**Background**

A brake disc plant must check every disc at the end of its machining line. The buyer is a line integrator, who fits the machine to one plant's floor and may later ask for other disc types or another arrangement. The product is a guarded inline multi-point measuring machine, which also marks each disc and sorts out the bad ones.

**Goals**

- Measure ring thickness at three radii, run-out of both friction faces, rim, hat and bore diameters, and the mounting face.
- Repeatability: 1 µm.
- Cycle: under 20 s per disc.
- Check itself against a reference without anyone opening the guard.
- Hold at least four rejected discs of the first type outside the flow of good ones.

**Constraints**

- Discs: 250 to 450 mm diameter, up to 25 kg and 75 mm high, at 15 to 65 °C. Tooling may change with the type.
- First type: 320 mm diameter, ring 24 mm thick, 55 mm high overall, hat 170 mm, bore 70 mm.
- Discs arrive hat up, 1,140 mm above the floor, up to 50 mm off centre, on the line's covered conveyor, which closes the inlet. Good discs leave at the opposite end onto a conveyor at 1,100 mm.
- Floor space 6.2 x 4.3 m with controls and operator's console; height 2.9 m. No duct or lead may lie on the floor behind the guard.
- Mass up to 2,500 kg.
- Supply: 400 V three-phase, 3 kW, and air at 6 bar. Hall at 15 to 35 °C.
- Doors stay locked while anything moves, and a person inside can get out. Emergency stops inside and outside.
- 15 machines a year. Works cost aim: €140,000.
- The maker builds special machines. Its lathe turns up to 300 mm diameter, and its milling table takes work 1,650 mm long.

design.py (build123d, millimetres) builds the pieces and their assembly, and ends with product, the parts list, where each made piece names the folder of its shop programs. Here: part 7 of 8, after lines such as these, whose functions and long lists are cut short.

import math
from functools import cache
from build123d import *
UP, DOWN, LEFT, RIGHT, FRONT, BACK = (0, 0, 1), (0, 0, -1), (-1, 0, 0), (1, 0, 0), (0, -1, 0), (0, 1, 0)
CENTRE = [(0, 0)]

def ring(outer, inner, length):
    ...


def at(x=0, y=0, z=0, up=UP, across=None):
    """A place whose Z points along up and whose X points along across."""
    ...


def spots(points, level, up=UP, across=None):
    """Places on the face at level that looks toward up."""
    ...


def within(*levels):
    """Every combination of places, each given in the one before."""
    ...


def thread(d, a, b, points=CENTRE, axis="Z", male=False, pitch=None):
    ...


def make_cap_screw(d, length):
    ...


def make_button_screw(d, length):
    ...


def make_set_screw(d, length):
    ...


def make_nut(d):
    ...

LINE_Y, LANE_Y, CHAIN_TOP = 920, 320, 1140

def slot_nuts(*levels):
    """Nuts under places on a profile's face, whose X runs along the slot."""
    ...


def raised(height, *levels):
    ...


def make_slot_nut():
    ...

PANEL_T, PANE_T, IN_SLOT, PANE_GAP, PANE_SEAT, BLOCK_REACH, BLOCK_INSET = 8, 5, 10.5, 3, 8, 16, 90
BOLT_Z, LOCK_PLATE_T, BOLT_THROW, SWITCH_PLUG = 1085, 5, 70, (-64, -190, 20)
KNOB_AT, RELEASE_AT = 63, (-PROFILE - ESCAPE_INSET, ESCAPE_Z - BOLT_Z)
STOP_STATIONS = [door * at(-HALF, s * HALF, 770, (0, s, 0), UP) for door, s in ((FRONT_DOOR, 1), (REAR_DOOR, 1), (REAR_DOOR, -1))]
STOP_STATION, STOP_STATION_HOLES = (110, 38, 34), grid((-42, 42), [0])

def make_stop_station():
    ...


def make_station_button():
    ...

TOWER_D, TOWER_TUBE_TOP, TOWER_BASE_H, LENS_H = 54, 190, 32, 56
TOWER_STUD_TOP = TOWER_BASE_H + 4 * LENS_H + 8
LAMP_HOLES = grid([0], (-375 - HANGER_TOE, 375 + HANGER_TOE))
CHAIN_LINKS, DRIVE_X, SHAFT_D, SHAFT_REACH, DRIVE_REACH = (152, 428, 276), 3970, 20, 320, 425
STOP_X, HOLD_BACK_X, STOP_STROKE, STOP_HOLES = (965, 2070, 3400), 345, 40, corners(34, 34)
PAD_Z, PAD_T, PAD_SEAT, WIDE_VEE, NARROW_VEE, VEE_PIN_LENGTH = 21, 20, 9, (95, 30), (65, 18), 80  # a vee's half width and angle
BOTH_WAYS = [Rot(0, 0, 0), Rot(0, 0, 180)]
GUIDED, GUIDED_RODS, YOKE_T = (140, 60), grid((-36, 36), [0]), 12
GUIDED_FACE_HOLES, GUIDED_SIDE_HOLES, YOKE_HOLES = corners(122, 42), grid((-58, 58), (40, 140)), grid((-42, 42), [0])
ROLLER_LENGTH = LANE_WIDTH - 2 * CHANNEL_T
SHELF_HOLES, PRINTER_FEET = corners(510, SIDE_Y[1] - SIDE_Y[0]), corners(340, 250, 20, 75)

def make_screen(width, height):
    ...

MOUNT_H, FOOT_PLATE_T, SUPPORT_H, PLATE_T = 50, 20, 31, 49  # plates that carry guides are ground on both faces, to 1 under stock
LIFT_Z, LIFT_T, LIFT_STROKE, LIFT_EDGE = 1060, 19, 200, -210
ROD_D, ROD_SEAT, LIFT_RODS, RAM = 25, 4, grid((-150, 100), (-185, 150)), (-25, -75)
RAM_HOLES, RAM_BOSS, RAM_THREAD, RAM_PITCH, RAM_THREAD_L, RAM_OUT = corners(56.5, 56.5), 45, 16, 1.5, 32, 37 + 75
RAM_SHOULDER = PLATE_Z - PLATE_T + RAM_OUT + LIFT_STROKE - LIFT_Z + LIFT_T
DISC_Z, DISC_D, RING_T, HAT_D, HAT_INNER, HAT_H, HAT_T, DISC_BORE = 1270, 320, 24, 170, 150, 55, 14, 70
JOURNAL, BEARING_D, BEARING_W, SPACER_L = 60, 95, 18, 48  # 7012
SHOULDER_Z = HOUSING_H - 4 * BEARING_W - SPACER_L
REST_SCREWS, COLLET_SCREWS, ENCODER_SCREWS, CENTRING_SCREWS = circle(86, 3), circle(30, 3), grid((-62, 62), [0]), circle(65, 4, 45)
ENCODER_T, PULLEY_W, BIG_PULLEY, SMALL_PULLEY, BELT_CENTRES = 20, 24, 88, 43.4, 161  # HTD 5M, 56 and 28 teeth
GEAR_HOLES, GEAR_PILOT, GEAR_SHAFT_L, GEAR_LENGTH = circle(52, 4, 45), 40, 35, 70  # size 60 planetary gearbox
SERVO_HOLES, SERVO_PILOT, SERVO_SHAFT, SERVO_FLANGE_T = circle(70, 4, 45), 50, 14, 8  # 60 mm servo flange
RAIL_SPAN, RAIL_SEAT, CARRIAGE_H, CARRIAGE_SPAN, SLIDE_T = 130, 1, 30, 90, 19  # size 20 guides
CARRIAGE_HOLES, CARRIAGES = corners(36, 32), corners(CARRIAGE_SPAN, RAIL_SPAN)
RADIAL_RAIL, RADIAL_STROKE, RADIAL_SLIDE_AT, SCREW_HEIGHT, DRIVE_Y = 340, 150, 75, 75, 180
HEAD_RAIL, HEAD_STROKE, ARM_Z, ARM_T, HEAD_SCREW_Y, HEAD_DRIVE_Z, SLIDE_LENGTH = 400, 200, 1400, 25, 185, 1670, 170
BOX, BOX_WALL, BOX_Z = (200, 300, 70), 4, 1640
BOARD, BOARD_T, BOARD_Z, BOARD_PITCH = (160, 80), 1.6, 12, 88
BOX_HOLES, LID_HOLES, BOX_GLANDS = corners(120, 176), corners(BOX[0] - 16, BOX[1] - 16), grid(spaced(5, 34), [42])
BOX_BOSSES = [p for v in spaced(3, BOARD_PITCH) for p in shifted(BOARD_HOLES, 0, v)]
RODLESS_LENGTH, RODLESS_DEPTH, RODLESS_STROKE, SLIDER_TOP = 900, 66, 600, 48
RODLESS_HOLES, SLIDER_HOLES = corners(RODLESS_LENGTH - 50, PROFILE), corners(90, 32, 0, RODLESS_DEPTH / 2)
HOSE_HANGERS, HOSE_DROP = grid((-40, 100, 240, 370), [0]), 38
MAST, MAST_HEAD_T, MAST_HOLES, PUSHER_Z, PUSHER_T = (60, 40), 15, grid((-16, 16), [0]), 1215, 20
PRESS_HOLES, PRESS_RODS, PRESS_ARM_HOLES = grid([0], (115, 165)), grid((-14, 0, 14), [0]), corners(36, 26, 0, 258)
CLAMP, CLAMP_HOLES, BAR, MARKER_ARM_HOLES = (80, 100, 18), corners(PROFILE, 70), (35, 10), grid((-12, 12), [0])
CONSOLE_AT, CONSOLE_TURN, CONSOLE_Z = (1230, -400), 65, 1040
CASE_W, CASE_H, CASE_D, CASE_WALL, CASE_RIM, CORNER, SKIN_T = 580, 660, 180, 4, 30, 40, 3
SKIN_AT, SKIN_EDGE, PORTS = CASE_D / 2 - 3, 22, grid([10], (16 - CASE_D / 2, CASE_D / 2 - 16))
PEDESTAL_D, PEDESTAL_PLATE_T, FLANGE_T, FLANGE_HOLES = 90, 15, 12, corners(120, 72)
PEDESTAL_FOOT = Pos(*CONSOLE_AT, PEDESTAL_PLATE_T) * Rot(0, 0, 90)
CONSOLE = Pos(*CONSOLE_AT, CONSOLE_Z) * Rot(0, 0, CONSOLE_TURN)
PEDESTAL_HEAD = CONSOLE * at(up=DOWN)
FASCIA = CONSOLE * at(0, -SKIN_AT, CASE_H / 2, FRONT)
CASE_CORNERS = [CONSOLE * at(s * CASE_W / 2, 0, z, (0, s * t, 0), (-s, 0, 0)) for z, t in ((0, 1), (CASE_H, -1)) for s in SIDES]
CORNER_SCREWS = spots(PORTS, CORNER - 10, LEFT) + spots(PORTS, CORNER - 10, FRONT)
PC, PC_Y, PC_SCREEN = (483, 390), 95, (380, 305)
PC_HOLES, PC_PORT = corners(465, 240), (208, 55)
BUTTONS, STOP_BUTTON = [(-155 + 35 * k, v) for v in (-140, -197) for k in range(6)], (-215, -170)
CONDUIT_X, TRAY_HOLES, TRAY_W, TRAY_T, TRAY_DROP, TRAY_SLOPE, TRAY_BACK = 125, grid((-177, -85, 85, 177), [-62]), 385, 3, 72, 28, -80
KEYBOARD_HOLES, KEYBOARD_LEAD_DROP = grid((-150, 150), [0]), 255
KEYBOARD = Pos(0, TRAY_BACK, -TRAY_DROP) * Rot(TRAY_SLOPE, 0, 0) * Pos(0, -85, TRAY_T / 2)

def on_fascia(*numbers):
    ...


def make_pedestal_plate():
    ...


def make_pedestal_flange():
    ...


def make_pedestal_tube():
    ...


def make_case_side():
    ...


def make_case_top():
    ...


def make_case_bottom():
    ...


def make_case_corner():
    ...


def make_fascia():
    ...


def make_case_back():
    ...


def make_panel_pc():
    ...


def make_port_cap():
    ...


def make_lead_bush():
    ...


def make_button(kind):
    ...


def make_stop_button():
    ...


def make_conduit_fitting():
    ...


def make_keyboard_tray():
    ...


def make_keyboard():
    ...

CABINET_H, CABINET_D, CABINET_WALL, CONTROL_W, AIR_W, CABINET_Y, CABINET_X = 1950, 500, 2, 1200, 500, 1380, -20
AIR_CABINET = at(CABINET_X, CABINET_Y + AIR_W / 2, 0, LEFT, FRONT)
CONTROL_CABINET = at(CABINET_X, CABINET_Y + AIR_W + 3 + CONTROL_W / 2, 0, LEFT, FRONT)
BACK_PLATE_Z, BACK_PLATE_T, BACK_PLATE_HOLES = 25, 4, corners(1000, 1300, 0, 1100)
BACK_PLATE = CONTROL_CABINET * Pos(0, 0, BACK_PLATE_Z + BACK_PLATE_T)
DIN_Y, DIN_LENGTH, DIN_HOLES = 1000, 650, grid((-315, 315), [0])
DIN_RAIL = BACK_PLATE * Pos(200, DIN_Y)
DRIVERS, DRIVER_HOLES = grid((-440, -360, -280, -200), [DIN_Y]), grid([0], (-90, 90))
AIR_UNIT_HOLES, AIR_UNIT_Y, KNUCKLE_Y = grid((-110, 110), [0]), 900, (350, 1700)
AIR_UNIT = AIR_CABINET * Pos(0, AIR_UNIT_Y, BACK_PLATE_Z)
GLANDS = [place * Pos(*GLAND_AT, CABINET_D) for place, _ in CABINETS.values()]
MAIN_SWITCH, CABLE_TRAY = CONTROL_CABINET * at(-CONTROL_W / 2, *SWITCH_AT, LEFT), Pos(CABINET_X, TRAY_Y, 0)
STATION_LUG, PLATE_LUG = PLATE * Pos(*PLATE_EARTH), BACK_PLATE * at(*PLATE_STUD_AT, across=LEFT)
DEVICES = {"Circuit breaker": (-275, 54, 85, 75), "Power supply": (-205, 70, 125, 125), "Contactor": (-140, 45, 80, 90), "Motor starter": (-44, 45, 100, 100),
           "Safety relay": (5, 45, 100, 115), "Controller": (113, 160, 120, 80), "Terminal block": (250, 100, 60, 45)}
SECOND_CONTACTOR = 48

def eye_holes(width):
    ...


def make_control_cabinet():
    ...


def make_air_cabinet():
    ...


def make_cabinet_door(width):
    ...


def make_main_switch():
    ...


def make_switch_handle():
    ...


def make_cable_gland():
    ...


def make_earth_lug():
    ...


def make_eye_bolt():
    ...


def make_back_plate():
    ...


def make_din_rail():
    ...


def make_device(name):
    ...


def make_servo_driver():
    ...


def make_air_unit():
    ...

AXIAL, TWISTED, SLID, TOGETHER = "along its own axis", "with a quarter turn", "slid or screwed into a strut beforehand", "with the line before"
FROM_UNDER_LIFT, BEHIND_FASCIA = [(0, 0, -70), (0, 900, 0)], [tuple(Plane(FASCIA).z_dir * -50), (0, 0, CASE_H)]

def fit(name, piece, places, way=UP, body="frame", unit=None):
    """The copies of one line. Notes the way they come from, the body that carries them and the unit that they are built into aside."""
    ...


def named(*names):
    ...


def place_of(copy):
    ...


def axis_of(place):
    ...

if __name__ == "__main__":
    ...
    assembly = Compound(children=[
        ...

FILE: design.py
        *fit("Station button", make_station_button(), raised(STOP_STATION[2], STOP_STATIONS[0]), TOGETHER),  # Station button
        *fit("Stop station", make_stop_station(), STOP_STATIONS[1], [(0, -150, 0), (0, 0, 1500)]),  # Stop station
        *fit("Station button", make_station_button(), raised(STOP_STATION[2], STOP_STATIONS[1]), TOGETHER),  # Station button
        *fit("Stop station", make_stop_station(), STOP_STATIONS[2], BACK),  # Stop station
        *fit("Station button", make_station_button(), raised(STOP_STATION[2], STOP_STATIONS[2]), TOGETHER),  # Station button
        *fit("Slot nut", make_slot_nut(), slot_nuts(STOP_STATIONS, spots(STOP_STATION_HOLES, 0)), SLID),  # Slot nut
        *fit("Button screw M8x16", make_button_screw(8, 16), raised(5, STOP_STATIONS[0], spots(STOP_STATION_HOLES, 0)), [(0, 150, 0), (0, 0, 1500)]),  # Button screw M8x16
        *fit("Button screw M8x16", make_button_screw(8, 16), raised(5, STOP_STATIONS[1], spots(STOP_STATION_HOLES, 0)), [(0, -150, 0), (0, 0, 1500)]),  # Button screw M8x16
        *fit("Button screw M8x16", make_button_screw(8, 16), raised(5, STOP_STATIONS[2], spots(STOP_STATION_HOLES, 0)), AXIAL),  # Button screw M8x16
        # Console
        *fit("Pedestal plate", make_pedestal_plate(), PEDESTAL_FOOT),  # Pedestal plate
        *fit("Pedestal flange", make_pedestal_flange(), PEDESTAL_FOOT),  # Pedestal flange
        *fit("Cap screw M8x25", make_cap_screw(8, 25), within(PEDESTAL_FOOT, spots(FLANGE_HOLES, FLANGE_T)), AXIAL),  # Cap screw M8x25
        *fit("Pedestal tube", make_pedestal_tube(), CONSOLE * Pos(0, 0, PEDESTAL_PLATE_T + FLANGE_T - CONSOLE_Z)),  # Pedestal tube

        *fit("Case bottom", make_case_bottom(), CONSOLE * at(up=RIGHT, across=UP), unit="console"),  # Case bottom
        *fit("Pedestal flange", make_pedestal_flange(), PEDESTAL_HEAD, DOWN, unit="console"),  # Pedestal flange
        *fit("Cap screw M8x25", make_cap_screw(8, 25), within(PEDESTAL_HEAD, spots(FLANGE_HOLES, FLANGE_T)), AXIAL, unit="console"),  # Cap screw M8x25
        *fit("Nut M8", make_nut(8), within(CONSOLE, spots(FLANGE_HOLES, CASE_WALL)), AXIAL, unit="console"),  # Nut M8
        *fit("Conduit fitting", make_conduit_fitting(), PEDESTAL_HEAD * Pos(CONDUIT_X, 0), DOWN, unit="console"),  # Conduit fitting
        *fit("Conduit nut", ring(64, 50, 8), CONSOLE * Pos(CONDUIT_X, 0, CASE_WALL), unit="console"),  # Conduit nut
        *fit("Keyboard tray", make_keyboard_tray(), CONSOLE, DOWN, unit="console"),  # Keyboard tray
        *fit("Button screw M6x16", make_button_screw(6, 16), within(CONSOLE, spots(TRAY_HOLES, -TRAY_T, DOWN)), AXIAL, unit="console"),  # Button screw M6x16
        *fit("Nut M6", make_nut(6), within(CONSOLE, spots(TRAY_HOLES, CASE_WALL)), AXIAL, unit="console"),  # Nut M6
        *fit("Keyboard", make_keyboard(), CONSOLE * KEYBOARD, axis_of(FASCIA), unit="console"),  # Keyboard
        *fit("Button screw M4x12", make_button_screw(4, 12), within(CONSOLE, KEYBOARD, spots(KEYBOARD_HOLES, -TRAY_T, DOWN)), AXIAL, unit="console"),  # Button screw M4x12
        *fit("Case corner", make_case_corner(), CASE_CORNERS[:2], unit="console"),  # Case corner
        *fit("Case side", make_case_side(), within(CONSOLE, BOTH_WAYS, Pos(-CASE_W / 2, 0, CASE_H / 2)), unit="console"),  # Case side
        *fit("Fascia", make_fascia(), FASCIA, unit="console"),  # Fascia
        *fit("Case back", make_case_back(), CONSOLE * at(0, SKIN_AT, CASE_H / 2, BACK), unit="console"),  # Case back
        *fit("Green button", make_button("push"), on_fascia(0), AXIAL, unit="console"),  # Green button
        *fit("White button", make_button("push"), on_fascia(1, 2, 4, 7), AXIAL, unit="console"),  # White button
        *fit("Red button", make_button("push"), on_fascia(6), AXIAL, unit="console"),  # Red button
        *fit("Selector", make_button("selector"), on_fascia(3), AXIAL, unit="console"),  # Selector
        *fit("Key switch", make_button("key"), on_fascia(8, 9), AXIAL, unit="console"),  # Key switch
        *fit("Blanking plug", make_button("blank"), on_fascia(5, 10, 11), AXIAL, unit="console"),  # Blanking plug
        *fit("Stop collar", ring(78, 22.5, 1), FASCIA * Pos(*STOP_BUTTON), AXIAL, unit="console"),  # Stop collar
        *fit("Stop button", make_stop_button(), FASCIA * Pos(*STOP_BUTTON), AXIAL, unit="console"),  # Stop button
        *fit("Button nut", ring(29, 22, 6), within(FASCIA, spots([*BUTTONS, STOP_BUTTON], -SKIN_T - 6)), BEHIND_FASCIA, unit="console"),  # Button nut
        *fit("Panel PC", make_panel_pc(), FASCIA * Pos(0, PC_Y), AXIAL, unit="console"),  # Panel PC
        *fit("PC screen", make_screen(*PC_SCREEN), FASCIA * Pos(0, PC_Y + 5, 3), TOGETHER, unit="console"),  # PC screen
        *fit("Button screw M5x16", make_button_screw(5, 16), within(FASCIA * Pos(0, PC_Y), spots(PC_HOLES, 8)), AXIAL, unit="console"),  # Button screw M5x16
        *fit("Nut M5", make_nut(5), within(FASCIA * Pos(0, PC_Y), spots(PC_HOLES, -SKIN_T, DOWN)), BEHIND_FASCIA, unit="console"),  # Nut M5
        *fit("Case top", make_case_top(), CONSOLE * at(0, 0, CASE_H, RIGHT, DOWN), unit="console"),  # Case top
        *fit("Case corner", make_case_corner(), CASE_CORNERS[2:], unit="console"),  # Case corner
        *fit("Cap screw M5x20", make_cap_screw(5, 20), within(CASE_CORNERS, CORNER_SCREWS), AXIAL, unit="console"),  # Cap screw M5x20
        *fit("Port cap", make_port_cap(), FASCIA * Pos(0, PC_Y) * Pos(*PC_PORT, 8), AXIAL, unit="console"),  # Port cap
        *fit("Lead bush", make_lead_bush(), CONSOLE * at(0, -PEDESTAL_D / 2, -KEYBOARD_LEAD_DROP, FRONT), AXIAL),  # Lead bush
        *fit("Set screw M8x10", make_set_screw(8, 10), within([PEDESTAL_FOOT, PEDESTAL_HEAD], at(0, -PEDESTAL_D / 2 - 10, 32, FRONT)), AXIAL),  # Set screw M8x10
        # Cabinets
        *fit("Control cabinet", make_control_cabinet(), CONTROL_CABINET, LEFT),  # Control cabinet
        *fit("Cable gland", make_cable_gland(), GLANDS[0], LEFT),  # Cable gland
        *fit("Gland nut", ring(34, 25, 6), GLANDS[0] * Pos(0, 0, -CABINET_WALL - 6), [(20, 0, 0), (0, 0, 200), (-900, 0, 0)]),  # Gland nut
        *fit("Main switch", make_main_switch(), MAIN_SWITCH, [(0, -60, 0), (-900, 0, 0)]),  # Main switch
        *fit("Switch handle", make_switch_handle(), MAIN_SWITCH, BACK),  # Switch handle
        *fit("Back plate", make_back_plate(), BACK_PLATE, unit="back plate"),  # Back plate
        *fit("Earth lug", make_earth_lug(), PLATE_LUG, AXIAL, unit="back plate"),  # Earth lug
        *fit("Button screw M8x16", make_button_screw(8, 16), PLATE_LUG * at(0, 0, -BACK_PLATE_T, DOWN), AXIAL, unit="back plate"),  # Button screw M8x16
        *fit("Nut M8", make_nut(8), raised(2, PLATE_LUG), AXIAL, unit="back plate"),  # Nut M8
        *fit("DIN rail", make_din_rail(), DIN_RAIL, AXIAL, unit="back plate"),  # DIN rail
        *fit("Button screw M4x8", make_button_screw(4, 8), within(DIN_RAIL, spots(DIN_HOLES, 1)), AXIAL, unit="back plate"),  # Button screw M4x8
        *fit("Circuit breaker", make_device("Circuit breaker"), DIN_RAIL * Pos(DEVICES["Circuit breaker"][0], 0), FRONT, unit="back plate"),  # Circuit breaker
        *fit("Power supply", make_device("Power supply"), DIN_RAIL * Pos(DEVICES["Power supply"][0], 0), FRONT, unit="back plate"),  # Power supply
        *fit("Contactor", make_device("Contactor"), [DIN_RAIL * Pos(DEVICES["Contactor"][0] + x, 0) for x in (0, SECOND_CONTACTOR)], FRONT, unit="back plate"),  # Contactor
        *fit("Motor starter", make_device("Motor starter"), DIN_RAIL * Pos(DEVICES["Motor starter"][0], 0), FRONT, unit="back plate"),  # Motor starter
        *fit("Safety relay", make_device("Safety relay"), DIN_RAIL * Pos(DEVICES["Safety relay"][0], 0), FRONT, unit="back plate"),  # Safety relay
        *fit("Controller", make_device("Controller"), DIN_RAIL * Pos(DEVICES["Controller"][0], 0), FRONT, unit="back plate"),  # Controller
        *fit("Terminal block", make_device("Terminal block"), DIN_RAIL * Pos(DEVICES["Terminal block"][0], 0), FRONT, unit="back plate"),  # Terminal block
        *fit("Servo driver", make_servo_driver(), within(BACK_PLATE, spots(DRIVERS, 0)), AXIAL, unit="back plate"),  # Servo driver
        *fit("Button screw M4x8", make_button_screw(4, 8), within(BACK_PLATE, spots(DRIVERS, 0), spots(DRIVER_HOLES, 4)), AXIAL, unit="back plate"),  # Button screw M4x8
        *fit("Button screw M8x16", make_button_screw(8, 16), within(BACK_PLATE, spots(BACK_PLATE_HOLES, 0)), AXIAL),  # Button screw M8x16
        *fit("Control cabinet door", make_cabinet_door(CONTROL_W), CONTROL_CABINET * Pos(0, 0, CABINET_D), [(0, 0, 40), (-900, 0, 0)], body="control cabinet door"),  # Control cabinet door
        *fit("Eye bolt", make_eye_bolt(), within(CONTROL_CABINET, spots(eye_holes(CONTROL_W), CABINET_H, BACK, UP))),  # Eye bolt
        *fit("Air cabinet", make_air_cabinet(), AIR_CABINET, LEFT),  # Air cabinet
        *fit("Cable gland", make_cable_gland(), GLANDS[1], LEFT),  # Cable gland
        *fit("Gland nut", ring(34, 25, 6), GLANDS[1] * Pos(0, 0, -CABINET_WALL - 6), [(20, 0, 0), (0, 0, 200), (-900, 0, 0)]),  # Gland nut
        *fit("Air unit", make_air_unit(), AIR_UNIT, AXIAL),  # Air unit
        *fit("Button screw M8x16", make_button_screw(8, 16), within(AIR_UNIT, spots(AIR_UNIT_HOLES, 4)), AXIAL),  # Button screw M8x16
        *fit("Air cabinet door", make_cabinet_door(AIR_W), AIR_CABINET * Pos(0, 0, CABINET_D), [(0, 0, 40), (-900, 0, 0)], body="air cabinet door"),  # Air cabinet door
        *fit("Eye bolt", make_eye_bolt(), within(AIR_CABINET, spots(eye_holes(AIR_W), CABINET_H, BACK, UP))),  # Eye bolt
    ])

    def slide(name, way, low, high, place, on="frame", **more):
        return {"name": name, "type": "slide", "on": on, "moves": name, "at": place.position, "axis": way, "range": [low, high], **more}

    def hinge(name, way, place, on="frame", **more):
        return {"name": name, "type": "hinge", "on": on, "moves": name, "at": place.position, "axis": way, **more}

    def drive(joint, fixed, moving, rated, peak, speed, **more):
        return {"joint": joint, "by": [fixed, moving], "rated": rated, "peak": peak, "speed": speed, **more}

    def nearest(copy, *names):
        return min(named(*names), key=lambda other: (place_of(other).position - place_of(copy).position).length)

    FEEDS = ("head", "front gauge", "rear gauge")
    GAUGES_CLEAR = {"front gauge": -RADIAL_STROKE, "rear gauge": RADIAL_STROKE, "head": HEAD_STROKE}
    SET_DOWN = CHAIN_TOP - DISC_Z
    LIFT_DOWN = {"lift": -LIFT_STROKE, "disc": LIFT_STROKE + SET_DOWN}

    product = {
        "name": "In-line multi-point measuring machine for brake discs",
        "yearly": 15,
        "pieces": {
            "Base cross tube": {"folder": "base_cross_tube", "material": "mild steel S235", "finish": "#6f9ccb paint"},
            "Base long tube": {"folder": "base_long_tube", "material": "mild steel S235", "finish": "#6f9ccb paint"},
            "Base leg": {"folder": "base_leg", "material": "mild steel S235", "finish": "#6f9ccb paint"},
            "Base foot": {"folder": "base_foot", "material": "mild steel S235", "finish": "#6f9ccb paint"},
            "Support": {"folder": "support", "material": "mild steel S235", "finish": "#6f9ccb paint"},
            "Station plate": {"folder": "station_plate", "material": "mild steel S235", "finish": "blackened steel"},
            "Guide rod": {"folder": "guide_rod", "material": "hardened shaft steel", "finish": "steel"},
            "Stop washer": {"folder": "stop_washer", "material": "alloy steel 42CrMo4", "finish": "blackened steel"},
            "Lift plate": {"folder": "lift_plate", "material": "mild steel S235", "finish": "blackened steel", "threads": thread(RAM_THREAD, 0, -LIFT_T, [RAM], pitch=RAM_PITCH)},
            "Gear mount": {"folder": "gear_mount", "material": "steel C45", "finish": "blackened steel"},
            "Cable comb": {"folder": "cable_comb", "material": "PA12", "finish": "black plastic"},
            "Spindle shaft": {"folder": "spindle_shaft", "material": "case-hardening steel 16MnCr5", "finish": "steel", "threads": thread(JOURNAL, SHOULDER_Z - 15, SHOULDER_Z + 1, male=True, pitch=2)},
            "Spindle cap": {"folder": "spindle_cap", "material": "steel C45", "finish": "steel"},
            "Inner spacer": {"folder": "inner_spacer", "material": "steel C45", "finish": "steel"},
            "Outer spacer": {"folder": "outer_spacer", "material": "steel C45", "finish": "steel"},
            "Spindle housing": {"folder": "spindle_housing", "material": "steel C45", "finish": "blackened steel"},
            "Drawbar": {"folder": "drawbar", "material": "alloy steel 42CrMo4", "finish": "steel"},
            "Rest head": {"folder": "rest_head", "material": "tool steel O1", "finish": "blackened steel"},
            "Collet": {"folder": "collet", "material": "alloy steel 42CrMo4", "finish": "steel"},
            "Centring cone": {"folder": "centring_cone", "material": "alloy steel 42CrMo4", "finish": "steel"},
            "Ring post": {"folder": "ring_post", "material": "mild steel S235", "finish": "steel"},
            "Probe ring": {"folder": "probe_ring", "material": "steel C45", "finish": "blackened steel"},
            "Conveyor leg": {"folder": "conveyor_leg", "material": "aluminium 6063-T6", "finish": "anodised aluminium"},
            "Floor bracket": {"folder": "floor_bracket", "material": "mild steel S235", "finish": "zinc steel"},
            "Conveyor tie": {"folder": "conveyor_tie", "material": "aluminium 6063-T6", "finish": "anodised aluminium"},
            "Conveyor beam": {"folder": "conveyor_beam", "material": "aluminium 6063-T6", "finish": "anodised aluminium"},
            "Cross bar": {"folder": "cross_bar", "material": "aluminium 6061-T6", "finish": "anodised aluminium"},
            "Infeed guide": {"folder": "infeed_guide", "material": "stainless steel 304", "finish": "stainless steel"},
            "Centre guide": {"folder": "centre_guide", "material": "stainless steel 304", "finish": "stainless steel"},
            "Side rod": {"folder": "side_rod", "material": "stainless steel 304", "finish": "stainless steel"},
            "Guide post": {"folder": "guide_post", "material": "aluminium 6061-T6", "finish": "anodised aluminium"},
            "Take-up": {"folder": "take_up", "material": "mild steel S235", "finish": "zinc steel"},
            "Nip guard": {"folder": "nip_guard", "material": "stainless steel 304", "finish": "stainless steel"},
            "Infeed liner": {"folder": "infeed_liner", "material": "HDPE", "finish": "#3f9a5c plastic"},
            "Centre liner": {"folder": "centre_liner", "material": "HDPE", "finish": "#3f9a5c plastic"},
            "Outfeed liner": {"folder": "outfeed_liner", "material": "HDPE", "finish": "#3f9a5c plastic"},
            "Infeed return rail": {"folder": "infeed_return_rail", "material": "HDPE", "finish": "#3f9a5c plastic"},
            "Centre return rail": {"folder": "centre_return_rail", "material": "HDPE", "finish": "#3f9a5c plastic"},
            "Outfeed return rail": {"folder": "outfeed_return_rail", "material": "HDPE", "finish": "#3f9a5c plastic"},
            "Outer skid": {"folder": "outer_skid", "material": "stainless steel 304", "finish": "stainless steel"},
            "Inner skid": {"folder": "inner_skid", "material": "stainless steel 304", "finish": "stainless steel"},
            "Infeed track": {"folder": "infeed_track", "material": "stainless steel 304", "finish": "stainless steel"},
            "Centre track": {"folder": "centre_track", "material": "stainless steel 304", "finish": "stainless steel"},
            "Outfeed track": {"folder": "outfeed_track", "material": "stainless steel 304", "finish": "stainless steel"},
            "Stop vee": {"folder": "stop_vee", "material": "steel C45", "finish": "blackened steel"},
            "Marking vee": {"folder": "marking_vee", "material": "steel C45", "finish": "blackened steel"},
            "Stop pad": {"folder": "stop_pad", "material": "steel C45", "finish": "blackened steel"},
            "Bearing seat": {"folder": "bearing_seat", "material": "aluminium 6061-T6", "finish": "anodised aluminium"},
            "Conveyor shaft": {"folder": "conveyor_shaft", "material": "steel C45", "finish": "steel"},
            "Drive shaft": {"folder": "drive_shaft", "material": "steel C45", "finish": "steel"},
            "Sensor holder": {"folder": "sensor_holder", "material": "stainless steel 304", "finish": "stainless steel"},
            "Tag": {"folder": "tag", "material": "aluminium 5052-H32", "finish": "#efe63a paint"},
            "Bridge upright": {"folder": "bridge_upright", "material": "aluminium 6061-T6", "finish": "anodised aluminium"},
            "Bridge": {"folder": "bridge", "material": "aluminium 6061-T6", "finish": "anodised aluminium"},
            "Feed bracket": {"folder": "feed_bracket", "material": "aluminium 6061-T6", "finish": "anodised aluminium"},
            "Feed riser": {"folder": "feed_riser", "material": "aluminium 6061-T6", "finish": "anodised aluminium"},
            "Feed beam": {"folder": "feed_beam", "material": "aluminium 6061-T6", "finish": "anodised aluminium"},
            "Column foot": {"folder": "column_foot", "material": "mild steel S235", "finish": "#6f9ccb paint"},
            "Column": {"folder": "column", "material": "mild steel S235", "finish": "#6f9ccb paint"},
            "Column cap": {"folder": "column_cap", "material": "mild steel S235", "finish": "#6f9ccb paint"},
            "Probe arm": {"folder": "probe_arm", "material": "steel C45", "finish": "blackened steel"},
            "Head slide": {"folder": "head_slide", "material": "steel C45", "finish": "blackened steel"},
            "Bore holder": {"folder": "bore_holder", "material": "steel C45", "finish": "blackened steel"},
            "Bore post": {"folder": "bore_post", "material": "mild steel S235", "finish": "blackened steel"},
            "Cheek": {"folder": "cheek", "material": "mild steel S235", "finish": "blackened steel"},
            "Drive bridge": {"folder": "drive_bridge", "material": "steel C45", "finish": "blackened steel"},
            "Lantern": {"folder": "lantern", "material": "aluminium 6061-T6", "finish": "black anodised aluminium"},
            "Stop post": {"folder": "stop_post", "material": "mild steel S235", "finish": "steel"},
            "Caliper": {"folder": "caliper", "material": "steel C45", "finish": "blackened steel"},
            "Gauge arm": {"folder": "gauge_arm", "material": "steel C45", "finish": "blackened steel"},
            "Radial slide": {"folder": "radial_slide", "material": "mild steel S235", "finish": "blackened steel"},
            "Nut block": {"folder": "nut_block", "material": "steel C45", "finish": "blackened steel"},
            "Drive stand": {"folder": "drive_stand", "material": "steel C45", "finish": "blackened steel"},
            "Wall holder": {"folder": "wall_holder", "material": "steel C45", "finish": "blackened steel"},
            "Drive cover": {"folder": "drive_cover", "material": "steel DC01", "finish": "#c3c9cc paint"},
            "Face plate": {"folder": "face_plate", "material": "mild steel S235", "finish": "blackened steel"},
            "Motor hood": {"folder": "motor_hood", "material": "steel DC01", "finish": "#dfe0e8 paint"},
            "Probe board": {"folder": "probe_board", "material": "FR4", "finish": "green plastic"},
            "Probe box lid": {"folder": "probe_box_lid", "material": "aluminium 5052-H32", "finish": "#8b9096 paint"},
            "Master fork": {"folder": "master_fork", "material": "aluminium 6061-T6", "finish": "black anodised aluminium"},
            "Fork cover": {"folder": "fork_cover", "material": "steel DC01", "finish": "#66666c paint"},
            "Master ring": {"folder": "master_ring", "material": "tool steel O1", "finish": "blackened steel"},
            "Master hub": {"folder": "master_hub", "material": "tool steel O1", "finish": "blackened steel"},
            "Portal post": {"folder": "portal_post", "material": "aluminium 6063-T6", "finish": "anodised aluminium"},
            "Portal stay": {"folder": "portal_stay", "material": "aluminium 6063-T6", "finish": "anodised aluminium"},
            "Tall portal post": {"folder": "tall_portal_post", "material": "aluminium 6063-T6", "finish": "anodised aluminium"},
            "Transfer carrier": {"folder": "transfer_carrier", "material": "aluminium 6063-T6", "finish": "anodised aluminium"},
            "Portal beam": {"folder": "portal_beam", "material": "aluminium 6063-T6", "finish": "anodised aluminium"},
            "Portal hanger": {"folder": "portal_hanger", "material": "aluminium 6063-T6", "finish": "anodised aluminium"},
            "Portal top beam": {"folder": "portal_top_beam", "material": "aluminium 6063-T6", "finish": "anodised aluminium"},
            "Brace": {"folder": "brace", "material": "aluminium 6063-T6", "finish": "anodised aluminium"},
            "Trolley plate": {"folder": "trolley_plate", "material": "aluminium 6061-T6", "finish": "anodised aluminium"},
            "Mast": {"folder": "mast", "material": "aluminium 6061-T6", "finish": "#a9a8a8 paint"},
            "Mast head": {"folder": "mast_head", "material": "aluminium 6061-T6", "finish": "anodised aluminium"},
            "Reject pusher": {"folder": "reject_pusher", "material": "mild steel S235", "finish": "zinc steel"},
            "Hold down arm": {"folder": "hold_down_arm", "material": "mild steel S235", "finish": "zinc steel"},
            "Hold down pad": {"folder": "hold_down_pad", "material": "acetal (POM)", "finish": "black plastic"},
            "Marker bar": {"folder": "marker_bar", "material": "aluminium 6061-T6", "finish": "anodised aluminium"},
            "Marker arm": {"folder": "marker_arm", "material": "aluminium 6061-T6", "finish": "black anodised aluminium"},
            "Marker clamp": {"folder": "marker_clamp", "material": "aluminium 6061-T6", "finish": "black anodised aluminium"},
            "Corner post": {"folder": "corner_post", "material": "aluminium 6063-T6", "finish": "anodised aluminium"},
            "Wall post": {"folder": "wall_post", "material": "aluminium 6063-T6", "finish": "anodised aluminium"},
            "Gate post": {"folder": "gate_post", "material": "aluminium 6063-T6", "finish": "anodised aluminium"},
            "Long rail": {"folder": "long_rail", "material": "aluminium 6063-T6", "finish": "anodised aluminium"},
            "Wide rail": {"folder": "wide_rail", "material": "aluminium 6063-T6", "finish": "anodised aluminium"},
            "Medium rail": {"folder": "medium_rail", "material": "aluminium 6063-T6", "finish": "anodised aluminium"},
            "Sign bay rail": {"folder": "sign_bay_rail", "material": "aluminium 6063-T6", "finish": "anodised aluminium"},
            "Narrow rail": {"folder": "narrow_rail", "material": "aluminium 6063-T6", "finish": "anodised aluminium"},
            "Long panel": {"folder": "long_panel", "material": "ABS", "finish": "#4f595d plastic"},
            "Wide panel": {"folder": "wide_panel", "material": "ABS", "finish": "#4f595d plastic"},
            "Medium panel": {"folder": "medium_panel", "material": "ABS", "finish": "#4f595d plastic"},
            "Lock panel": {"folder": "lock_panel", "material": "ABS", "finish": "#4f595d plastic"},
            "Narrow panel": {"folder": "narrow_panel", "material": "ABS", "finish": "#4f595d plastic"},
            "Gate panel": {"folder": "gate_panel", "material": "ABS", "finish": "#4f595d plastic"},
            "Mullion rail": {"folder": "mullion_rail", "material": "aluminium 6063-T6", "finish": "anodised aluminium"},
            "Mullion": {"folder": "mullion", "material": "aluminium 6063-T6", "finish": "anodised aluminium"},
            "Inner stand leg": {"folder": "inner_stand_leg", "material": "aluminium 6063-T6", "finish": "anodised aluminium"},
            "Outer stand leg": {"folder": "outer_stand_leg", "material": "aluminium 6063-T6", "finish": "anodised aluminium"},
            "Stand tie": {"folder": "stand_tie", "material": "aluminium 6063-T6", "finish": "anodised aluminium"},
            "Exit post": {"folder": "exit_post", "material": "aluminium 6063-T6", "finish": "anodised aluminium"},
            "Exit leg": {"folder": "exit_leg", "material": "aluminium 6063-T6", "finish": "anodised aluminium"},
            "Lane channel": {"folder": "lane_channel", "material": "stainless steel 304", "finish": "stainless steel"},
            "Lane facing": {"folder": "lane_facing", "material": "stainless steel 304", "finish": "stainless steel"},
            "Lane end facing": {"folder": "lane_end_facing", "material": "stainless steel 304", "finish": "stainless steel"},
            "Sensor rail": {"folder": "sensor_rail", "material": "aluminium 6061-T6", "finish": "aluminium"},
            "Bearing cover": {"folder": "bearing_cover", "material": "stainless steel 304", "finish": "stainless steel"},
            "Front pivot plate": {"folder": "front_pivot_plate", "material": "stainless steel 304", "finish": "stainless steel"},
            "Rear pivot plate": {"folder": "rear_pivot_plate", "material": "stainless steel 304", "finish": "stainless steel"},
            "Lane apron": {"folder": "lane_apron", "material": "aluminium 5052-H32", "finish": "#4f595d paint"},
            "End stop": {"folder": "end_stop", "material": "aluminium 6061-T6", "finish": "anodised aluminium"},
            "Wear strip": {"folder": "wear_strip", "material": "phenolic laminate", "finish": "black plastic"},
            "Exit channel": {"folder": "exit_channel", "material": "stainless steel 304", "finish": "stainless steel"},
            "Tunnel rail": {"folder": "tunnel_rail", "material": "aluminium 6063-T6", "finish": "anodised aluminium"},
            "Tunnel upright": {"folder": "tunnel_upright", "material": "aluminium 6063-T6", "finish": "anodised aluminium"},
            "Tunnel pane": {"folder": "tunnel_pane", "material": "PC", "finish": "clear"},
            "Exit rail": {"folder": "exit_rail", "material": "aluminium 6063-T6", "finish": "anodised aluminium"},
            "Exit upright": {"folder": "exit_upright", "material": "aluminium 6063-T6", "finish": "anodised aluminium"},
            "Exit tie": {"folder": "exit_tie", "material": "aluminium 6063-T6", "finish": "anodised aluminium"},
            "Shelf bracket": {"folder": "shelf_bracket", "material": "mild steel S235", "finish": "zinc steel"},
            "Exit roof": {"folder": "exit_roof", "material": "PC", "finish": "clear"},
            "Sign bay panel": {"folder": "sign_bay_panel", "material": "ABS", "finish": "#4f595d plastic"},
            "Front top rail": {"folder": "front_top_rail", "material": "aluminium 6063-T6", "finish": "anodised aluminium"},
            "Rear top rail": {"folder": "rear_top_rail", "material": "aluminium 6063-T6", "finish": "anodised aluminium"},
            "Left top rail": {"folder": "left_top_rail", "material": "aluminium 6063-T6", "finish": "anodised aluminium"},
            "Right top rail": {"folder": "right_top_rail", "material": "aluminium 6063-T6", "finish": "anodised aluminium"},
            "Ridge tie": {"folder": "ridge_tie", "material": "aluminium 6063-T6", "finish": "anodised aluminium"},
            "Front roof tie": {"folder": "front_roof_tie", "material": "aluminium 6063-T6", "finish": "anodised aluminium"},
            "Rear roof tie": {"folder": "rear_roof_tie", "material": "aluminium 6063-T6", "finish": "anodised aluminium"},
            "Short roof tie": {"folder": "short_roof_tie", "material": "aluminium 6063-T6", "finish": "anodised aluminium"},
            "Lamp hanger": {"folder": "lamp_hanger", "material": "stainless steel 304", "finish": "stainless steel"},
            "Medium pane": {"folder": "medium_pane", "material": "PC", "finish": "clear"},
            "Sign bay pane": {"folder": "sign_bay_pane", "material": "PC", "finish": "clear"},
            "Wide pane": {"folder": "wide_pane", "material": "PC", "finish": "clear"},
            "Narrow pane": {"folder": "narrow_pane", "material": "PC", "finish": "clear"},
            "Gate pane": {"folder": "gate_pane", "material": "PC", "finish": "clear"},
            "Sign plate": {"folder": "sign_plate", "material": "aluminium 5052-H32", "finish": "#7b7f86 paint"},
            "Shelf": {"folder": "shelf", "material": "aluminium 5052-H32", "finish": "anodised aluminium"},
            "Door stop": {"folder": "door_stop", "material": "mild steel S235", "finish": "black paint"},
            "Door stile": {"folder": "door_stile", "material": "aluminium 6063-T6", "finish": "anodised aluminium"},
            "Front door rail": {"folder": "front_door_rail", "material": "aluminium 6063-T6", "finish": "anodised aluminium"},
            "Front door panel": {"folder": "front_door_panel", "material": "ABS", "finish": "#4f595d plastic"},
            "Front door pane": {"folder": "front_door_pane", "material": "PC", "finish": "clear"},
            "Lock plate": {"folder": "lock_plate", "material": "mild steel S235", "finish": "#f2cf16 paint"},
            "Rear door rail": {"folder": "rear_door_rail", "material": "aluminium 6063-T6", "finish": "anodised aluminium"},
            "Rear door panel": {"folder": "rear_door_panel", "material": "ABS", "finish": "#4f595d plastic"},
            "Rear door pane": {"folder": "rear_door_pane", "material": "PC", "finish": "clear"},
            "Pedestal plate": {"folder": "pedestal_plate", "material": "mild steel S235", "finish": "#eceded paint"},
            "Pedestal tube": {"folder": "pedestal_tube", "material": "mild steel S235", "finish": "#eceded paint"},
            "Case bottom": {"folder": "case_bottom", "material": "aluminium 6063-T6", "finish": "#dfe1e0 paint"},
            "Keyboard tray": {"folder": "keyboard_tray", "material": "stainless steel 304", "finish": "stainless steel"},
            "Case corner": {"folder": "case_corner", "material": "PA12", "finish": "#555a68 plastic"},
            "Case side": {"folder": "case_side", "material": "aluminium 6063-T6", "finish": "#dfe1e0 paint"},
            "Fascia": {"folder": "fascia", "material": "aluminium 5052-H32", "finish": "#dfe1e0 paint"},
            "Case back": {"folder": "case_back", "material": "aluminium 5052-H32", "finish": "#dfe1e0 paint"},
            "Case top": {"folder": "case_top", "material": "aluminium 6063-T6", "finish": "#dfe1e0 paint"},
            "Back plate": {"folder": "back_plate", "material": "mild steel S235", "finish": "zinc steel"},
            "Tray cover": {"folder": "tray_cover", "material": "mild steel S235", "finish": "zinc steel"},
            "Levelling mount": {"bought": "levelling machine mount M20, 120 pad", "finish": "#33363b paint", "material": "mild steel S235", "grams": 1300, "threads": thread(20, MOUNT_H, MOUNT_H + 45, male=True)},
            "Ball bushing": {"bought": "flanged linear ball bushing LMF25LUU", "finish": "steel", "material": "bearing steel 100Cr6", "grams": 540},
            "Lift cylinder": {"bought": "air cylinder ISO 15552 63 x 205, rod 75 longer, with rod lock and end switches", "finish": "aluminium", "material": "aluminium 6061-T6", "grams": 4600, "threads": thread(8, 0, -18, RAM_HOLES)},
            "Lift piston": {"bought": "air cylinder ISO 15552 63 x 205, rod 75 longer, with rod lock and end switches", "finish": "chrome", "material": "steel C45", "grams": 1300, "threads": thread(RAM_THREAD, RAM_SHOULDER, RAM_SHOULDER + RAM_THREAD_L, male=True, pitch=RAM_PITCH)},
            "Ram nut": {"bought": "piston rod nut M16 x 1.5", "finish": "zinc steel", "material": "steel C45", "grams": 19, "threads": thread(RAM_THREAD, 0, -8, pitch=RAM_PITCH)},
            "Spindle outer ring": {"bought": "angular contact spindle bearing 7012 P2, 60 x 95 x 18", "finish": "steel", "material": "bearing steel 100Cr6", "grams": 230},
            "Spindle inner ring": {"bought": "angular contact spindle bearing 7012 P2, 60 x 95 x 18", "finish": "steel", "material": "bearing steel 100Cr6", "grams": 180},
            "Spindle nut": {"bought": "shaft nut KMK 12, M60 x 2, with locking screws", "finish": "steel", "material": "steel C45", "grams": 200, "threads": thread(JOURNAL, 0, 13, pitch=2)},
            "Encoder": {"bought": "hollow-shaft encoder, 3600 lines, 50 bore with clamp hub and stator coupling, 5 V 0.5 W", "finish": "black paint", "material": "aluminium 6061-T6", "grams": 250},
            "Encoder hub": {"bought": "hollow-shaft encoder, 3600 lines, 50 bore with clamp hub and stator coupling, 5 V 0.5 W", "finish": "steel", "material": "steel C45", "grams": 120},
            "Planetary gearbox": {"bought": "planetary gearbox, size 60, 10:1, input with clamp hub", "finish": "black paint", "material": "aluminium 6061-T6", "grams": 830, "threads": thread(5, 0, 12, GEAR_HOLES) + thread(5, GEAR_LENGTH, GEAR_LENGTH - 14, SERVO_HOLES)},
            "Gearbox output": {"bought": "planetary gearbox, size 60, 10:1, input with clamp hub", "finish": "steel", "material": "steel C45", "grams": 120},
            "Gearbox input": {"bought": "planetary gearbox, size 60, 10:1, input with clamp hub", "finish": "steel", "material": "steel C45", "grams": 90},
            "Spindle servo": {"bought": "AC servo motor 230 V 400 W, 1.27 Nm, 60 flange, absolute encoder", "finish": "black paint", "material": "aluminium 6061-T6", "grams": 1315},
            "Spindle servo shaft": {"bought": "AC servo motor 230 V 400 W, 1.27 Nm, 60 flange, absolute encoder", "finish": "steel", "material": "steel C45", "grams": 85},
            "Motor pulley": {"bought": "toothed belt pulley HTD 28-5M-15, 14 bore with keyway", "finish": "aluminium", "material": "aluminium 6061-T6", "grams": 85, "threads": thread(5, -15, -7, [(0, 25)], "X")},
            "Spindle pulley": {"bought": "toothed belt pulley HTD 56-5M-15, 40 bore", "finish": "aluminium", "material": "aluminium 6061-T6", "grams": 300, "threads": thread(5, 0, 14, CENTRING_SCREWS) + [t for axis in "XY" for t in thread(5, BIG_PULLEY / 2, 20, [(0, PULLEY_W - 4)], axis)]},
            "Spindle belt": {"bought": "toothed belt HTD 535-5M-15", "finish": "black rubber", "material": "rubber CR", "grams": 32},
            "Centring cylinder": {"bought": "rotating air cylinder 40 x 7, spring release, with rotary fitting", "finish": "aluminium", "material": "aluminium 6061-T6", "grams": 375},
            "Centring piston": {"bought": "rotating air cylinder 40 x 7, spring release, with rotary fitting", "finish": "chrome", "material": "steel C45", "grams": 35, "threads": thread(8, 0, -14, male=True)},
            "Face probe": {"bought": "LVDT pencil probe, 8 mm, 2 mm range, right-angle lead", "finish": "stainless steel", "material": "stainless steel 304", "grams": 18},
            "Probe junction": {"bought": "eight-way junction box for inductive probes, passive, with air manifold", "finish": "#30343a plastic", "material": "PA6", "grams": 90},
            "Slot nut": {"bought": "T-slot nut M8, slot 8", "finish": "zinc steel", "material": "mild steel S235", "grams": 13, "threads": thread(8, 0, -7)},
            "Stop cylinder": {"bought": "stopper air cylinder 32 x 40 with end switches", "finish": "aluminium", "material": "aluminium 6061-T6", "grams": 380, "threads": thread(5, 0, -14, STOP_HOLES)},
            "Stop piston": {"bought": "stopper air cylinder 32 x 40 with end switches", "finish": "chrome", "material": "steel C45", "grams": 200, "threads": thread(6, PAD_Z, PAD_Z - 14)},
            "Vee pin": {"bought": "hardened dowel pin ISO 8734 A 12 m6 x 80", "finish": "steel", "material": "bearing steel 100Cr6", "grams": 71},
            "Sprocket": {"bought": "sprocket 06B-1, 19 teeth, 20 bore", "finish": "steel", "material": "steel C45", "grams": 240, "threads": thread(6, 20, SHAFT_D / 2, [(0, 16)], "X")},
            "Pillow block": {"bought": "pillow block ball bearing UCP204, sealed", "finish": "#3f56b0 paint", "material": "cast iron", "grams": 520},
            "Pillow insert": {"bought": "pillow block ball bearing UCP204, sealed", "finish": "blackened steel", "material": "bearing steel 100Cr6", "grams": 130, "threads": thread(6, 18, SHAFT_D / 2, [(0, 17.5)], "X")},
            "Drive key": {"bought": "parallel key DIN 6885 A 6 x 6 x 50", "finish": "steel", "material": "steel C45", "grams": 14},
            "Gearmotor": {"bought": "worm gear motor 400 V 250 W, 20:1, hollow shaft 20, with torque arm", "finish": "#5d7fa8 paint", "material": "aluminium 6061-T6", "grams": 7500},
            "Gearmotor hub": {"bought": "worm gear motor 400 V 250 W, 20:1, hollow shaft 20, with torque arm", "finish": "steel", "material": "steel C45", "grams": 400, "threads": thread(6, 20, SHAFT_D / 2, [(0, 60)], "X")},
            "Infeed chain": {"bought": "roller chain 06B-1, 152 links", "finish": "blackened steel", "material": "steel C45", "grams": 593},
            "Centre chain": {"bought": "roller chain 06B-1, 428 links", "finish": "blackened steel", "material": "steel C45", "grams": 1669},
            "Outfeed chain": {"bought": "roller chain 06B-1, 276 links", "finish": "blackened steel", "material": "steel C45", "grams": 1076},
            "Light sensor": {"bought": "diffuse photoelectric sensor M12 x 1, range 300, 24 V 0.5 W", "finish": "nickel", "material": "brass C360", "grams": 30, "threads": thread(12, 0, -43, male=True, pitch=1)},
            "Thermometer cylinder": {"bought": "guided air cylinder 32 x 80 with end switches", "finish": "aluminium", "material": "aluminium 6061-T6", "grams": 2600, "threads": thread(8, 0, 16, GUIDED_FACE_HOLES)},
            "Thermometer yoke": {"bought": "guided air cylinder 32 x 80 with end switches", "finish": "chrome", "material": "steel C45", "grams": 1000, "threads": thread(6, -YOKE_T, -1, YOKE_HOLES + CENTRE)},
            "Thermometer": {"bought": "sprung Pt100 contact thermometer, M6", "finish": "stainless steel", "material": "stainless steel 304", "grams": 45, "threads": thread(6, 0, 9, male=True)},
            "Valve island": {"bought": "valve island, fourteen 5/2 solenoid valves and 32 inputs, 24 V 14 W, fieldbus", "finish": "#55585e plastic", "material": "aluminium 6061-T6", "grams": 3200},
            "Brake disc": {"bought": "vented brake disc 320 x 24", "finish": "#9a9a9c paint", "material": "cast iron", "prop": True},
            "Dowel": {"bought": "ISO2338 10x50"},
            "Cheek dowel": {"bought": "ISO2338 10x32"},
            "Arm dowel": {"bought": "ISO2338 6x30"},
            "Holder dowel": {"bought": "ISO2338 5x24"},
            "Probe bush": {"bought": "slit clamping bush 8 x 9.5 x 10 for a pencil probe, sprung", "finish": "blackened steel", "material": "spring steel", "grams": 1.6, "flexible": True},
            "Shim ring": {"bought": "shim ring DIN 988 22 x 28, picked from 0.5 to 0.7", "finish": "steel", "material": "steel DC01", "grams": 1},
            "Feed rail": {"bought": "linear guide rail size 20 x 820", "finish": "steel", "material": "bearing steel 100Cr6", "grams": 1810},
            "Head rail": {"bought": "linear guide rail size 20 x 400", "finish": "steel", "material": "bearing steel 100Cr6", "grams": 880},
            "Carriage": {"bought": "linear guide carriage size 20, preloaded, with wipers", "finish": "steel", "material": "bearing steel 100Cr6", "grams": 300, "threads": thread(5, CARRIAGE_H, CARRIAGE_H - 8, CARRIAGE_HOLES)},
            "Bore probe": {"bought": "LVDT right-angle probe, 8 mm, 0.5 mm range", "finish": "stainless steel", "material": "stainless steel 304", "grams": 9},
            "Long probe": {"bought": "LVDT pencil probe, 8 mm, 5 mm range", "finish": "stainless steel", "material": "stainless steel 304", "grams": 28},
            "Radial rail": {"bought": "linear guide rail size 20 x 340", "finish": "steel", "material": "bearing steel 100Cr6", "grams": 750},
            "Ball screw": {"bought": "ball screw 16 x 5 x 290 with flanged nut, ends machined", "finish": "steel", "material": "steel C45", "grams": 480, "threads": thread(12, 31, 41, male=True, pitch=1)},
            "Ball nut": {"bought": "ball screw 16 x 5 x 290 with flanged nut, ends machined", "finish": "steel", "material": "steel C45", "grams": 190},
            "Screw outer ring": {"bought": "angular contact ball bearing 7001, 12 x 28 x 8", "finish": "steel", "material": "bearing steel 100Cr6", "grams": 14},
            "Screw inner ring": {"bought": "angular contact ball bearing 7001, 12 x 28 x 8", "finish": "steel", "material": "bearing steel 100Cr6", "grams": 8},
            "Bearing nut": {"bought": "precision lock nut M12 x 1", "finish": "blackened steel", "material": "steel C45", "grams": 12, "threads": thread(12, 0, 8, pitch=1)},
            "Coupling": {"bought": "bellows clamp coupling 30 x 32, bores 10 and 14", "finish": "aluminium", "material": "aluminium 6061-T6", "grams": 45},
            "Head servo": {"bought": "AC servo motor 230 V 400 W, 1.27 Nm, 60 flange, absolute encoder, 24 V brake", "finish": "black paint", "material": "aluminium 6061-T6", "grams": 1715},
            "Head servo shaft": {"bought": "AC servo motor 230 V 400 W, 1.27 Nm, 60 flange, absolute encoder, 24 V brake", "finish": "steel", "material": "steel C45", "grams": 85},
            "Air probe": {"bought": "LVDT pencil probe, 8 mm, air-advanced", "finish": "stainless steel", "material": "stainless steel 304", "grams": 20},
            "Rim probe": {"bought": "LVDT pencil probe, 8 mm, 2 mm range", "finish": "stainless steel", "material": "stainless steel 304", "grams": 18},
            "Radial servo": {"bought": "AC servo motor 230 V 200 W, 0.64 Nm, 60 flange, absolute encoder", "finish": "black paint", "material": "aluminium 6061-T6", "grams": 915},
            "Radial servo shaft": {"bought": "AC servo motor 230 V 200 W, 0.64 Nm, 60 flange, absolute encoder", "finish": "steel", "material": "steel C45", "grams": 85},
            "Field module": {"bought": "sensor and valve module, six M12 ports, 24 V 2 W", "finish": "#34363a plastic", "material": "PA6", "grams": 230},
            "Regulator": {"bought": "precision air regulator with dial gauge, 0 to 2 bar", "finish": "aluminium", "material": "aluminium 6061-T6", "grams": 240, "threads": thread(22, 32, 40, [(0, 23)], "Y", male=True, pitch=1)},
            "Regulator knob": {"bought": "precision air regulator with dial gauge, 0 to 2 bar", "finish": "#4f86d0 plastic", "material": "PA6", "grams": 20, "threads": thread(22, 0, 8, pitch=1)},
            "Frame thermometer": {"bought": "screw-in Pt100 thermometer, M6", "finish": "stainless steel", "material": "stainless steel 304", "grams": 10, "threads": thread(6, 0, -10, male=True)},
            "Probe box": {"bought": "die-cast enclosure 300 x 200 x 74 with five M16 glands", "finish": "#8b9096 paint", "material": "aluminium A380", "grams": 1700, "threads": thread(3, BOARD_Z, BOX_WALL, BOX_BOSSES) + thread(5, BOX[2], BOX[2] - 12, LID_HOLES)},
            "Rodless cylinder": {"bought": "rodless air cylinder 32 x 600 with heavy-duty ball guide, adjustable end stops and end switches", "finish": "aluminium", "material": "aluminium 6061-T6", "grams": 5200, "threads": thread(6, RODLESS_DEPTH - 1, RODLESS_DEPTH - 11, HOSE_HANGERS, "Y")},
            "Rodless slider": {"bought": "rodless air cylinder 32 x 600 with heavy-duty ball guide, adjustable end stops and end switches", "finish": "aluminium", "material": "aluminium 6061-T6", "grams": 900, "threads": thread(6, SLIDER_TOP, SLIDER_TOP - 12, SLIDER_HOLES)},
            "Hoist cylinder": {"bought": "guided air cylinder 40 x 100 with rod lock and end switches", "finish": "aluminium", "material": "aluminium 6061-T6", "grams": 3100, "threads": thread(8, 0, 16, GUIDED_FACE_HOLES)},
            "Hoist yoke": {"bought": "guided air cylinder 40 x 100 with rod lock and end switches", "finish": "chrome", "material": "steel C45", "grams": 1150, "threads": thread(6, -YOKE_T, -1, YOKE_HOLES + CENTRE)},
            "Hold down cylinder": {"bought": "guided air cylinder 16 x 150 with end switches", "finish": "aluminium", "material": "aluminium 6061-T6", "grams": 600, "threads": thread(6, -MAST[1] / 2, 14 - MAST[1] / 2, PRESS_HOLES, "Y")},
            "Hold down yoke": {"bought": "guided air cylinder 16 x 150 with end switches", "finish": "chrome", "material": "steel C45", "grams": 260, "threads": thread(5, -10, -1)},
            "Energy chain": {"bought": "energy chain 26 x 56, bend radius 50", "finish": "black plastic", "material": "PA6-GF30", "grams": 380},
            "Print head": {"bought": "print head of the inkjet marker", "finish": "stainless steel", "material": "stainless steel 304", "grams": 650},

            "Slot bar": {"bought": "double T-slot nut 2 x M8, slot 8", "finish": "zinc steel", "material": "mild steel S235", "grams": 70, "threads": thread(8, 0, -7, [(v, 0) for _, v in CLAMP_HOLES[:2]])},
            "Clamp lever": {"bought": "adjustable clamp lever M8 x 30", "finish": "black plastic", "material": "zinc", "grams": 70, "threads": thread(8, 0, -30, male=True)},
            "Roller": {"bought": "gravity conveyor roller 32 x 472, ball bearings, M8 axle", "finish": "zinc steel", "material": "mild steel S235", "grams": 900, "threads": thread(8, 0, 18) + thread(8, ROLLER_LENGTH, ROLLER_LENGTH - 18)},
            "Buffer": {"bought": "rubber buffer 30 x 30 with steel stud M8 x 20", "finish": "black rubber", "material": "rubber NR", "grams": 38, "threads": thread(8, 0, -20, male=True)},
            "Tunnel gasket": {"bought": "glazing channel for slot 8, tunnel length", "finish": "black rubber", "material": "rubber EPDM"},
            "End cap": {"bought": "profile end cap 40 x 40", "finish": "black plastic", "material": "PA6", "grams": 6},
            "Portal cap": {"bought": "profile end cap 40 x 40, grey", "finish": "#d4d5dc plastic", "material": "PA6", "grams": 6},
            "Carrier cap": {"bought": "profile end cap 80 x 40, grey", "finish": "#d4d5dc plastic", "material": "PA6", "grams": 12},
            "Panel pad": {"bought": "self-adhesive EPDM foam strip 8 x 3, 100 long, squeezed to 2", "finish": "black rubber", "material": "rubber EPDM", "grams": 0.4},
            "Rail pad": {"bought": "self-adhesive rubber pad 80 x 32 x 4", "finish": "black rubber", "material": "rubber EPDM"},
            "Rail sleeve": {"bought": "compression limiter 8 x 6.2 x 28", "finish": "zinc steel", "material": "mild steel S235", "grams": 4.4},
            "Hose hanger": {"bought": "hose hanger with M6 stud", "finish": "nickel", "material": "brass C360", "grams": 70, "threads": thread(6, 0, -8, male=True)},
            "Throttle block": {"bought": "twin one-way air throttle block for 6 mm hose", "finish": "black plastic", "material": "PA6-GF30", "grams": 90},
            "Switch plug": {"bought": "round metal connector, 8 poles, keyed, with its M20 x 1.5 socket", "finish": "nickel", "material": "brass C360", "grams": 70, "threads": thread(20, 0, -9, male=True, pitch=1.5)},
            "Side duct": {"bought": "PVC cable duct 40 x 40, side length", "finish": "#a9adb5 plastic", "material": "PVC"},
            "Ridge duct": {"bought": "PVC cable duct 40 x 40, ridge length", "finish": "#a9adb5 plastic", "material": "PVC"},
            "Post duct": {"bought": "PVC cable duct 40 x 40, post length", "finish": "#a9adb5 plastic", "material": "PVC"},
            "Lamp": {"bought": "LED machine lamp 24 V 20 W", "finish": "white plastic", "material": "aluminium 6061-T6", "grams": 1300, "threads": thread(6, 0, -12, LAMP_HOLES)},
            "Tower foot": {"bought": "signal tower 24 V 8 W, four lights on a tube", "finish": "black plastic", "material": "PA6", "grams": 40, "threads": thread(25, 16, 5, pitch=1.5)},
            "Tower tube": {"bought": "signal tower 24 V 8 W, four lights on a tube", "finish": "aluminium", "material": "aluminium 6061-T6", "grams": 70, "threads": thread(25, 11, 0, male=True, pitch=1.5) + thread(25, TOWER_TUBE_TOP - 5, TOWER_TUBE_TOP + 7, male=True, pitch=1.5)},
            "Tower base": {"bought": "signal tower 24 V 8 W, four lights on a tube", "finish": "black plastic", "material": "PA6", "grams": 70, "threads": thread(25, 0, 12, pitch=1.5) + thread(6, TOWER_STUD_TOP - 10, TOWER_STUD_TOP, male=True)},
            "Blue light": {"bought": "signal tower 24 V 8 W, four lights on a tube", "finish": "#2a62b8 plastic", "material": "PC", "grams": 60},
            "Green light": {"bought": "signal tower 24 V 8 W, four lights on a tube", "finish": "#1f9a48 plastic", "material": "PC", "grams": 60},
            "Yellow light": {"bought": "signal tower 24 V 8 W, four lights on a tube", "finish": "#ffc21a plastic", "material": "PC", "grams": 60},
            "Red light": {"bought": "signal tower 24 V 8 W, four lights on a tube", "finish": "#dc3034 plastic", "material": "PC", "grams": 60},
            "Tower cap": {"bought": "signal tower 24 V 8 W, four lights on a tube", "finish": "black plastic", "material": "PA6", "grams": 15, "threads": thread(6, 0, 10)},
            "Pane block": {"bought": "twist-in pane clip for slot 8, with M6 nut", "finish": "black plastic", "material": "PA6-GF30", "grams": 12, "threads": thread(6, 0, -12, [(0, BLOCK_REACH)], "Y")},
            "Conduit elbow": {"bought": "flanged elbow for corrugated conduit NW 48", "finish": "black plastic", "material": "PA6", "grams": 180},
            "Grommet": {"bought": "cable grommet 16 x 8", "finish": "black rubber", "material": "rubber", "grams": 4},
            "Printer cabinet": {"bought": "continuous inkjet marker 230 V 100 W with touch screen", "finish": "stainless steel", "material": "stainless steel 304", "grams": 14000, "threads": thread(8, 0, 14, PRINTER_FEET)},
            "Printer front": {"bought": "continuous inkjet marker 230 V 100 W with touch screen", "finish": "#ececee paint", "material": "stainless steel 304", "grams": 6000},
            "Printer screen": {"bought": "continuous inkjet marker 230 V 100 W with touch screen", "finish": "#c3c9ee plastic", "material": "glass", "grams": 250},
            "Printer lock": {"bought": "continuous inkjet marker 230 V 100 W with touch screen", "finish": "black plastic", "material": "PA6", "grams": 10},
            "Front door gasket": {"bought": "glazing channel for slot 8, front door length", "finish": "black rubber", "material": "rubber EPDM"},
            "Bolt guide": {"bought": "guard door bolt with switch tongue and inside knob", "finish": "#f2cf16 paint", "material": "aluminium 6061-T6", "grams": 260},
            "Door bolt": {"bought": "guard door bolt with switch tongue and inside knob", "finish": "black paint", "material": "mild steel S235", "grams": 300, "threads": thread(8, 8, 17, [(KNOB_AT, 0)])},
            "Escape knob": {"bought": "guard door bolt with switch tongue and inside knob", "finish": "black paint", "material": "aluminium 6061-T6", "grams": 35, "threads": thread(8, 0, -8, male=True)},
            "Fixed leaf": {"bought": "profile hinge 80 x 96", "finish": "aluminium", "material": "aluminium 6061-T6", "grams": 70},
            "Door leaf": {"bought": "profile hinge 80 x 96", "finish": "aluminium", "material": "aluminium 6061-T6", "grams": 55},
            "Door switch": {"bought": "guard locking safety switch 24 V 6 W, two channels, with escape release", "finish": "black plastic", "material": "PA6-GF30", "grams": 450, "threads": thread(8, 0, 10, [RELEASE_AT]) + thread(20, SWITCH_PLUG[1], SWITCH_PLUG[1] + 10, [SWITCH_PLUG[::2]], "Y", pitch=1.5)},
            "Escape button": {"bought": "guard locking safety switch 24 V 6 W, two channels, with escape release", "finish": "#d8281e paint", "material": "aluminium 6061-T6", "grams": 48, "threads": thread(8, 0, -8, male=True)},
            "Stop station": {"bought": "emergency stop station for a 40 profile, two channels, 24 V", "finish": "#f6cc14 plastic", "material": "PA6", "grams": 110, "threads": thread(22, STOP_STATION[2], STOP_STATION[2] - 12, pitch=1)},
            "Station button": {"bought": "emergency stop station for a 40 profile, two channels, 24 V", "finish": "#d8281e plastic", "material": "PA6", "grams": 25, "threads": thread(22, 0, -12, male=True, pitch=1)},
            "Switch lid": {"bought": "guard locking safety switch 24 V 6 W, two channels, with escape release", "finish": "#e02424 plastic", "material": "PA6-GF30", "grams": 40},
            "Rear door gasket": {"bought": "glazing channel for slot 8, rear door length", "finish": "black rubber", "material": "rubber EPDM"},
            "Pedestal flange": {"bought": "support tube flange for 90 tube", "finish": "#4b4f58 paint", "material": "aluminium A380", "grams": 620, "threads": thread(8, -55, -PEDESTAL_D / 2, [(0, 32)], "Y")},
            "Conduit fitting": {"bought": "straight fitting M50 for corrugated conduit NW 48", "finish": "black plastic", "material": "PA6", "grams": 60, "threads": thread(50, 0, -14, male=True, pitch=1.5)},
            "Conduit nut": {"bought": "lock nut M50 x 1.5", "finish": "black plastic", "material": "PA6", "grams": 12, "threads": thread(50, 0, 8, pitch=1.5)},
            "Keyboard": {"bought": "compact keyboard with touchpad, USB 5 V 0.3 W", "finish": "#2c2c34 plastic", "material": "ABS", "grams": 550, "threads": thread(4, 0, 10, KEYBOARD_HOLES)},
            "Green button": {"bought": "lit push button, green, 22 mm, 24 V", "finish": "#35b879 plastic", "material": "PA6", "grams": 30, "threads": thread(22, 0, -45, male=True, pitch=1)},
            "White button": {"bought": "lit push button, white, 22 mm, 24 V", "finish": "white plastic", "material": "PA6", "grams": 30, "threads": thread(22, 0, -45, male=True, pitch=1)},
            "Red button": {"bought": "push button, red, 22 mm, 24 V", "finish": "#a8263a plastic", "material": "PA6", "grams": 30, "threads": thread(22, 0, -45, male=True, pitch=1)},
            "Selector": {"bought": "selector switch, 22 mm, 24 V", "finish": "black plastic", "material": "PA6", "grams": 30, "threads": thread(22, 0, -45, male=True, pitch=1)},
            "Key switch": {"bought": "key switch, 22 mm, 24 V", "finish": "nickel", "material": "PA6", "grams": 30, "threads": thread(22, 0, -45, male=True, pitch=1)},
            "Blanking plug": {"bought": "blanking plug, 22 mm", "finish": "#3c3c44 plastic", "material": "PA6", "grams": 30, "threads": thread(22, 0, -45, male=True, pitch=1)},
            "Stop collar": {"bought": "yellow legend disc for a 22 mm stop button", "finish": "#f6cc14 plastic", "material": "PVC", "grams": 5},
            "Stop button": {"bought": "emergency stop button, 22 mm, two channels, 24 V", "finish": "#d8281e plastic", "material": "PA6", "grams": 60, "threads": thread(22, 0, -45, male=True, pitch=1)},
            "Button nut": {"bought": "ring nut M22 x 1", "finish": "black plastic", "material": "PA6", "grams": 3, "threads": thread(22, 0, 6, pitch=1)},
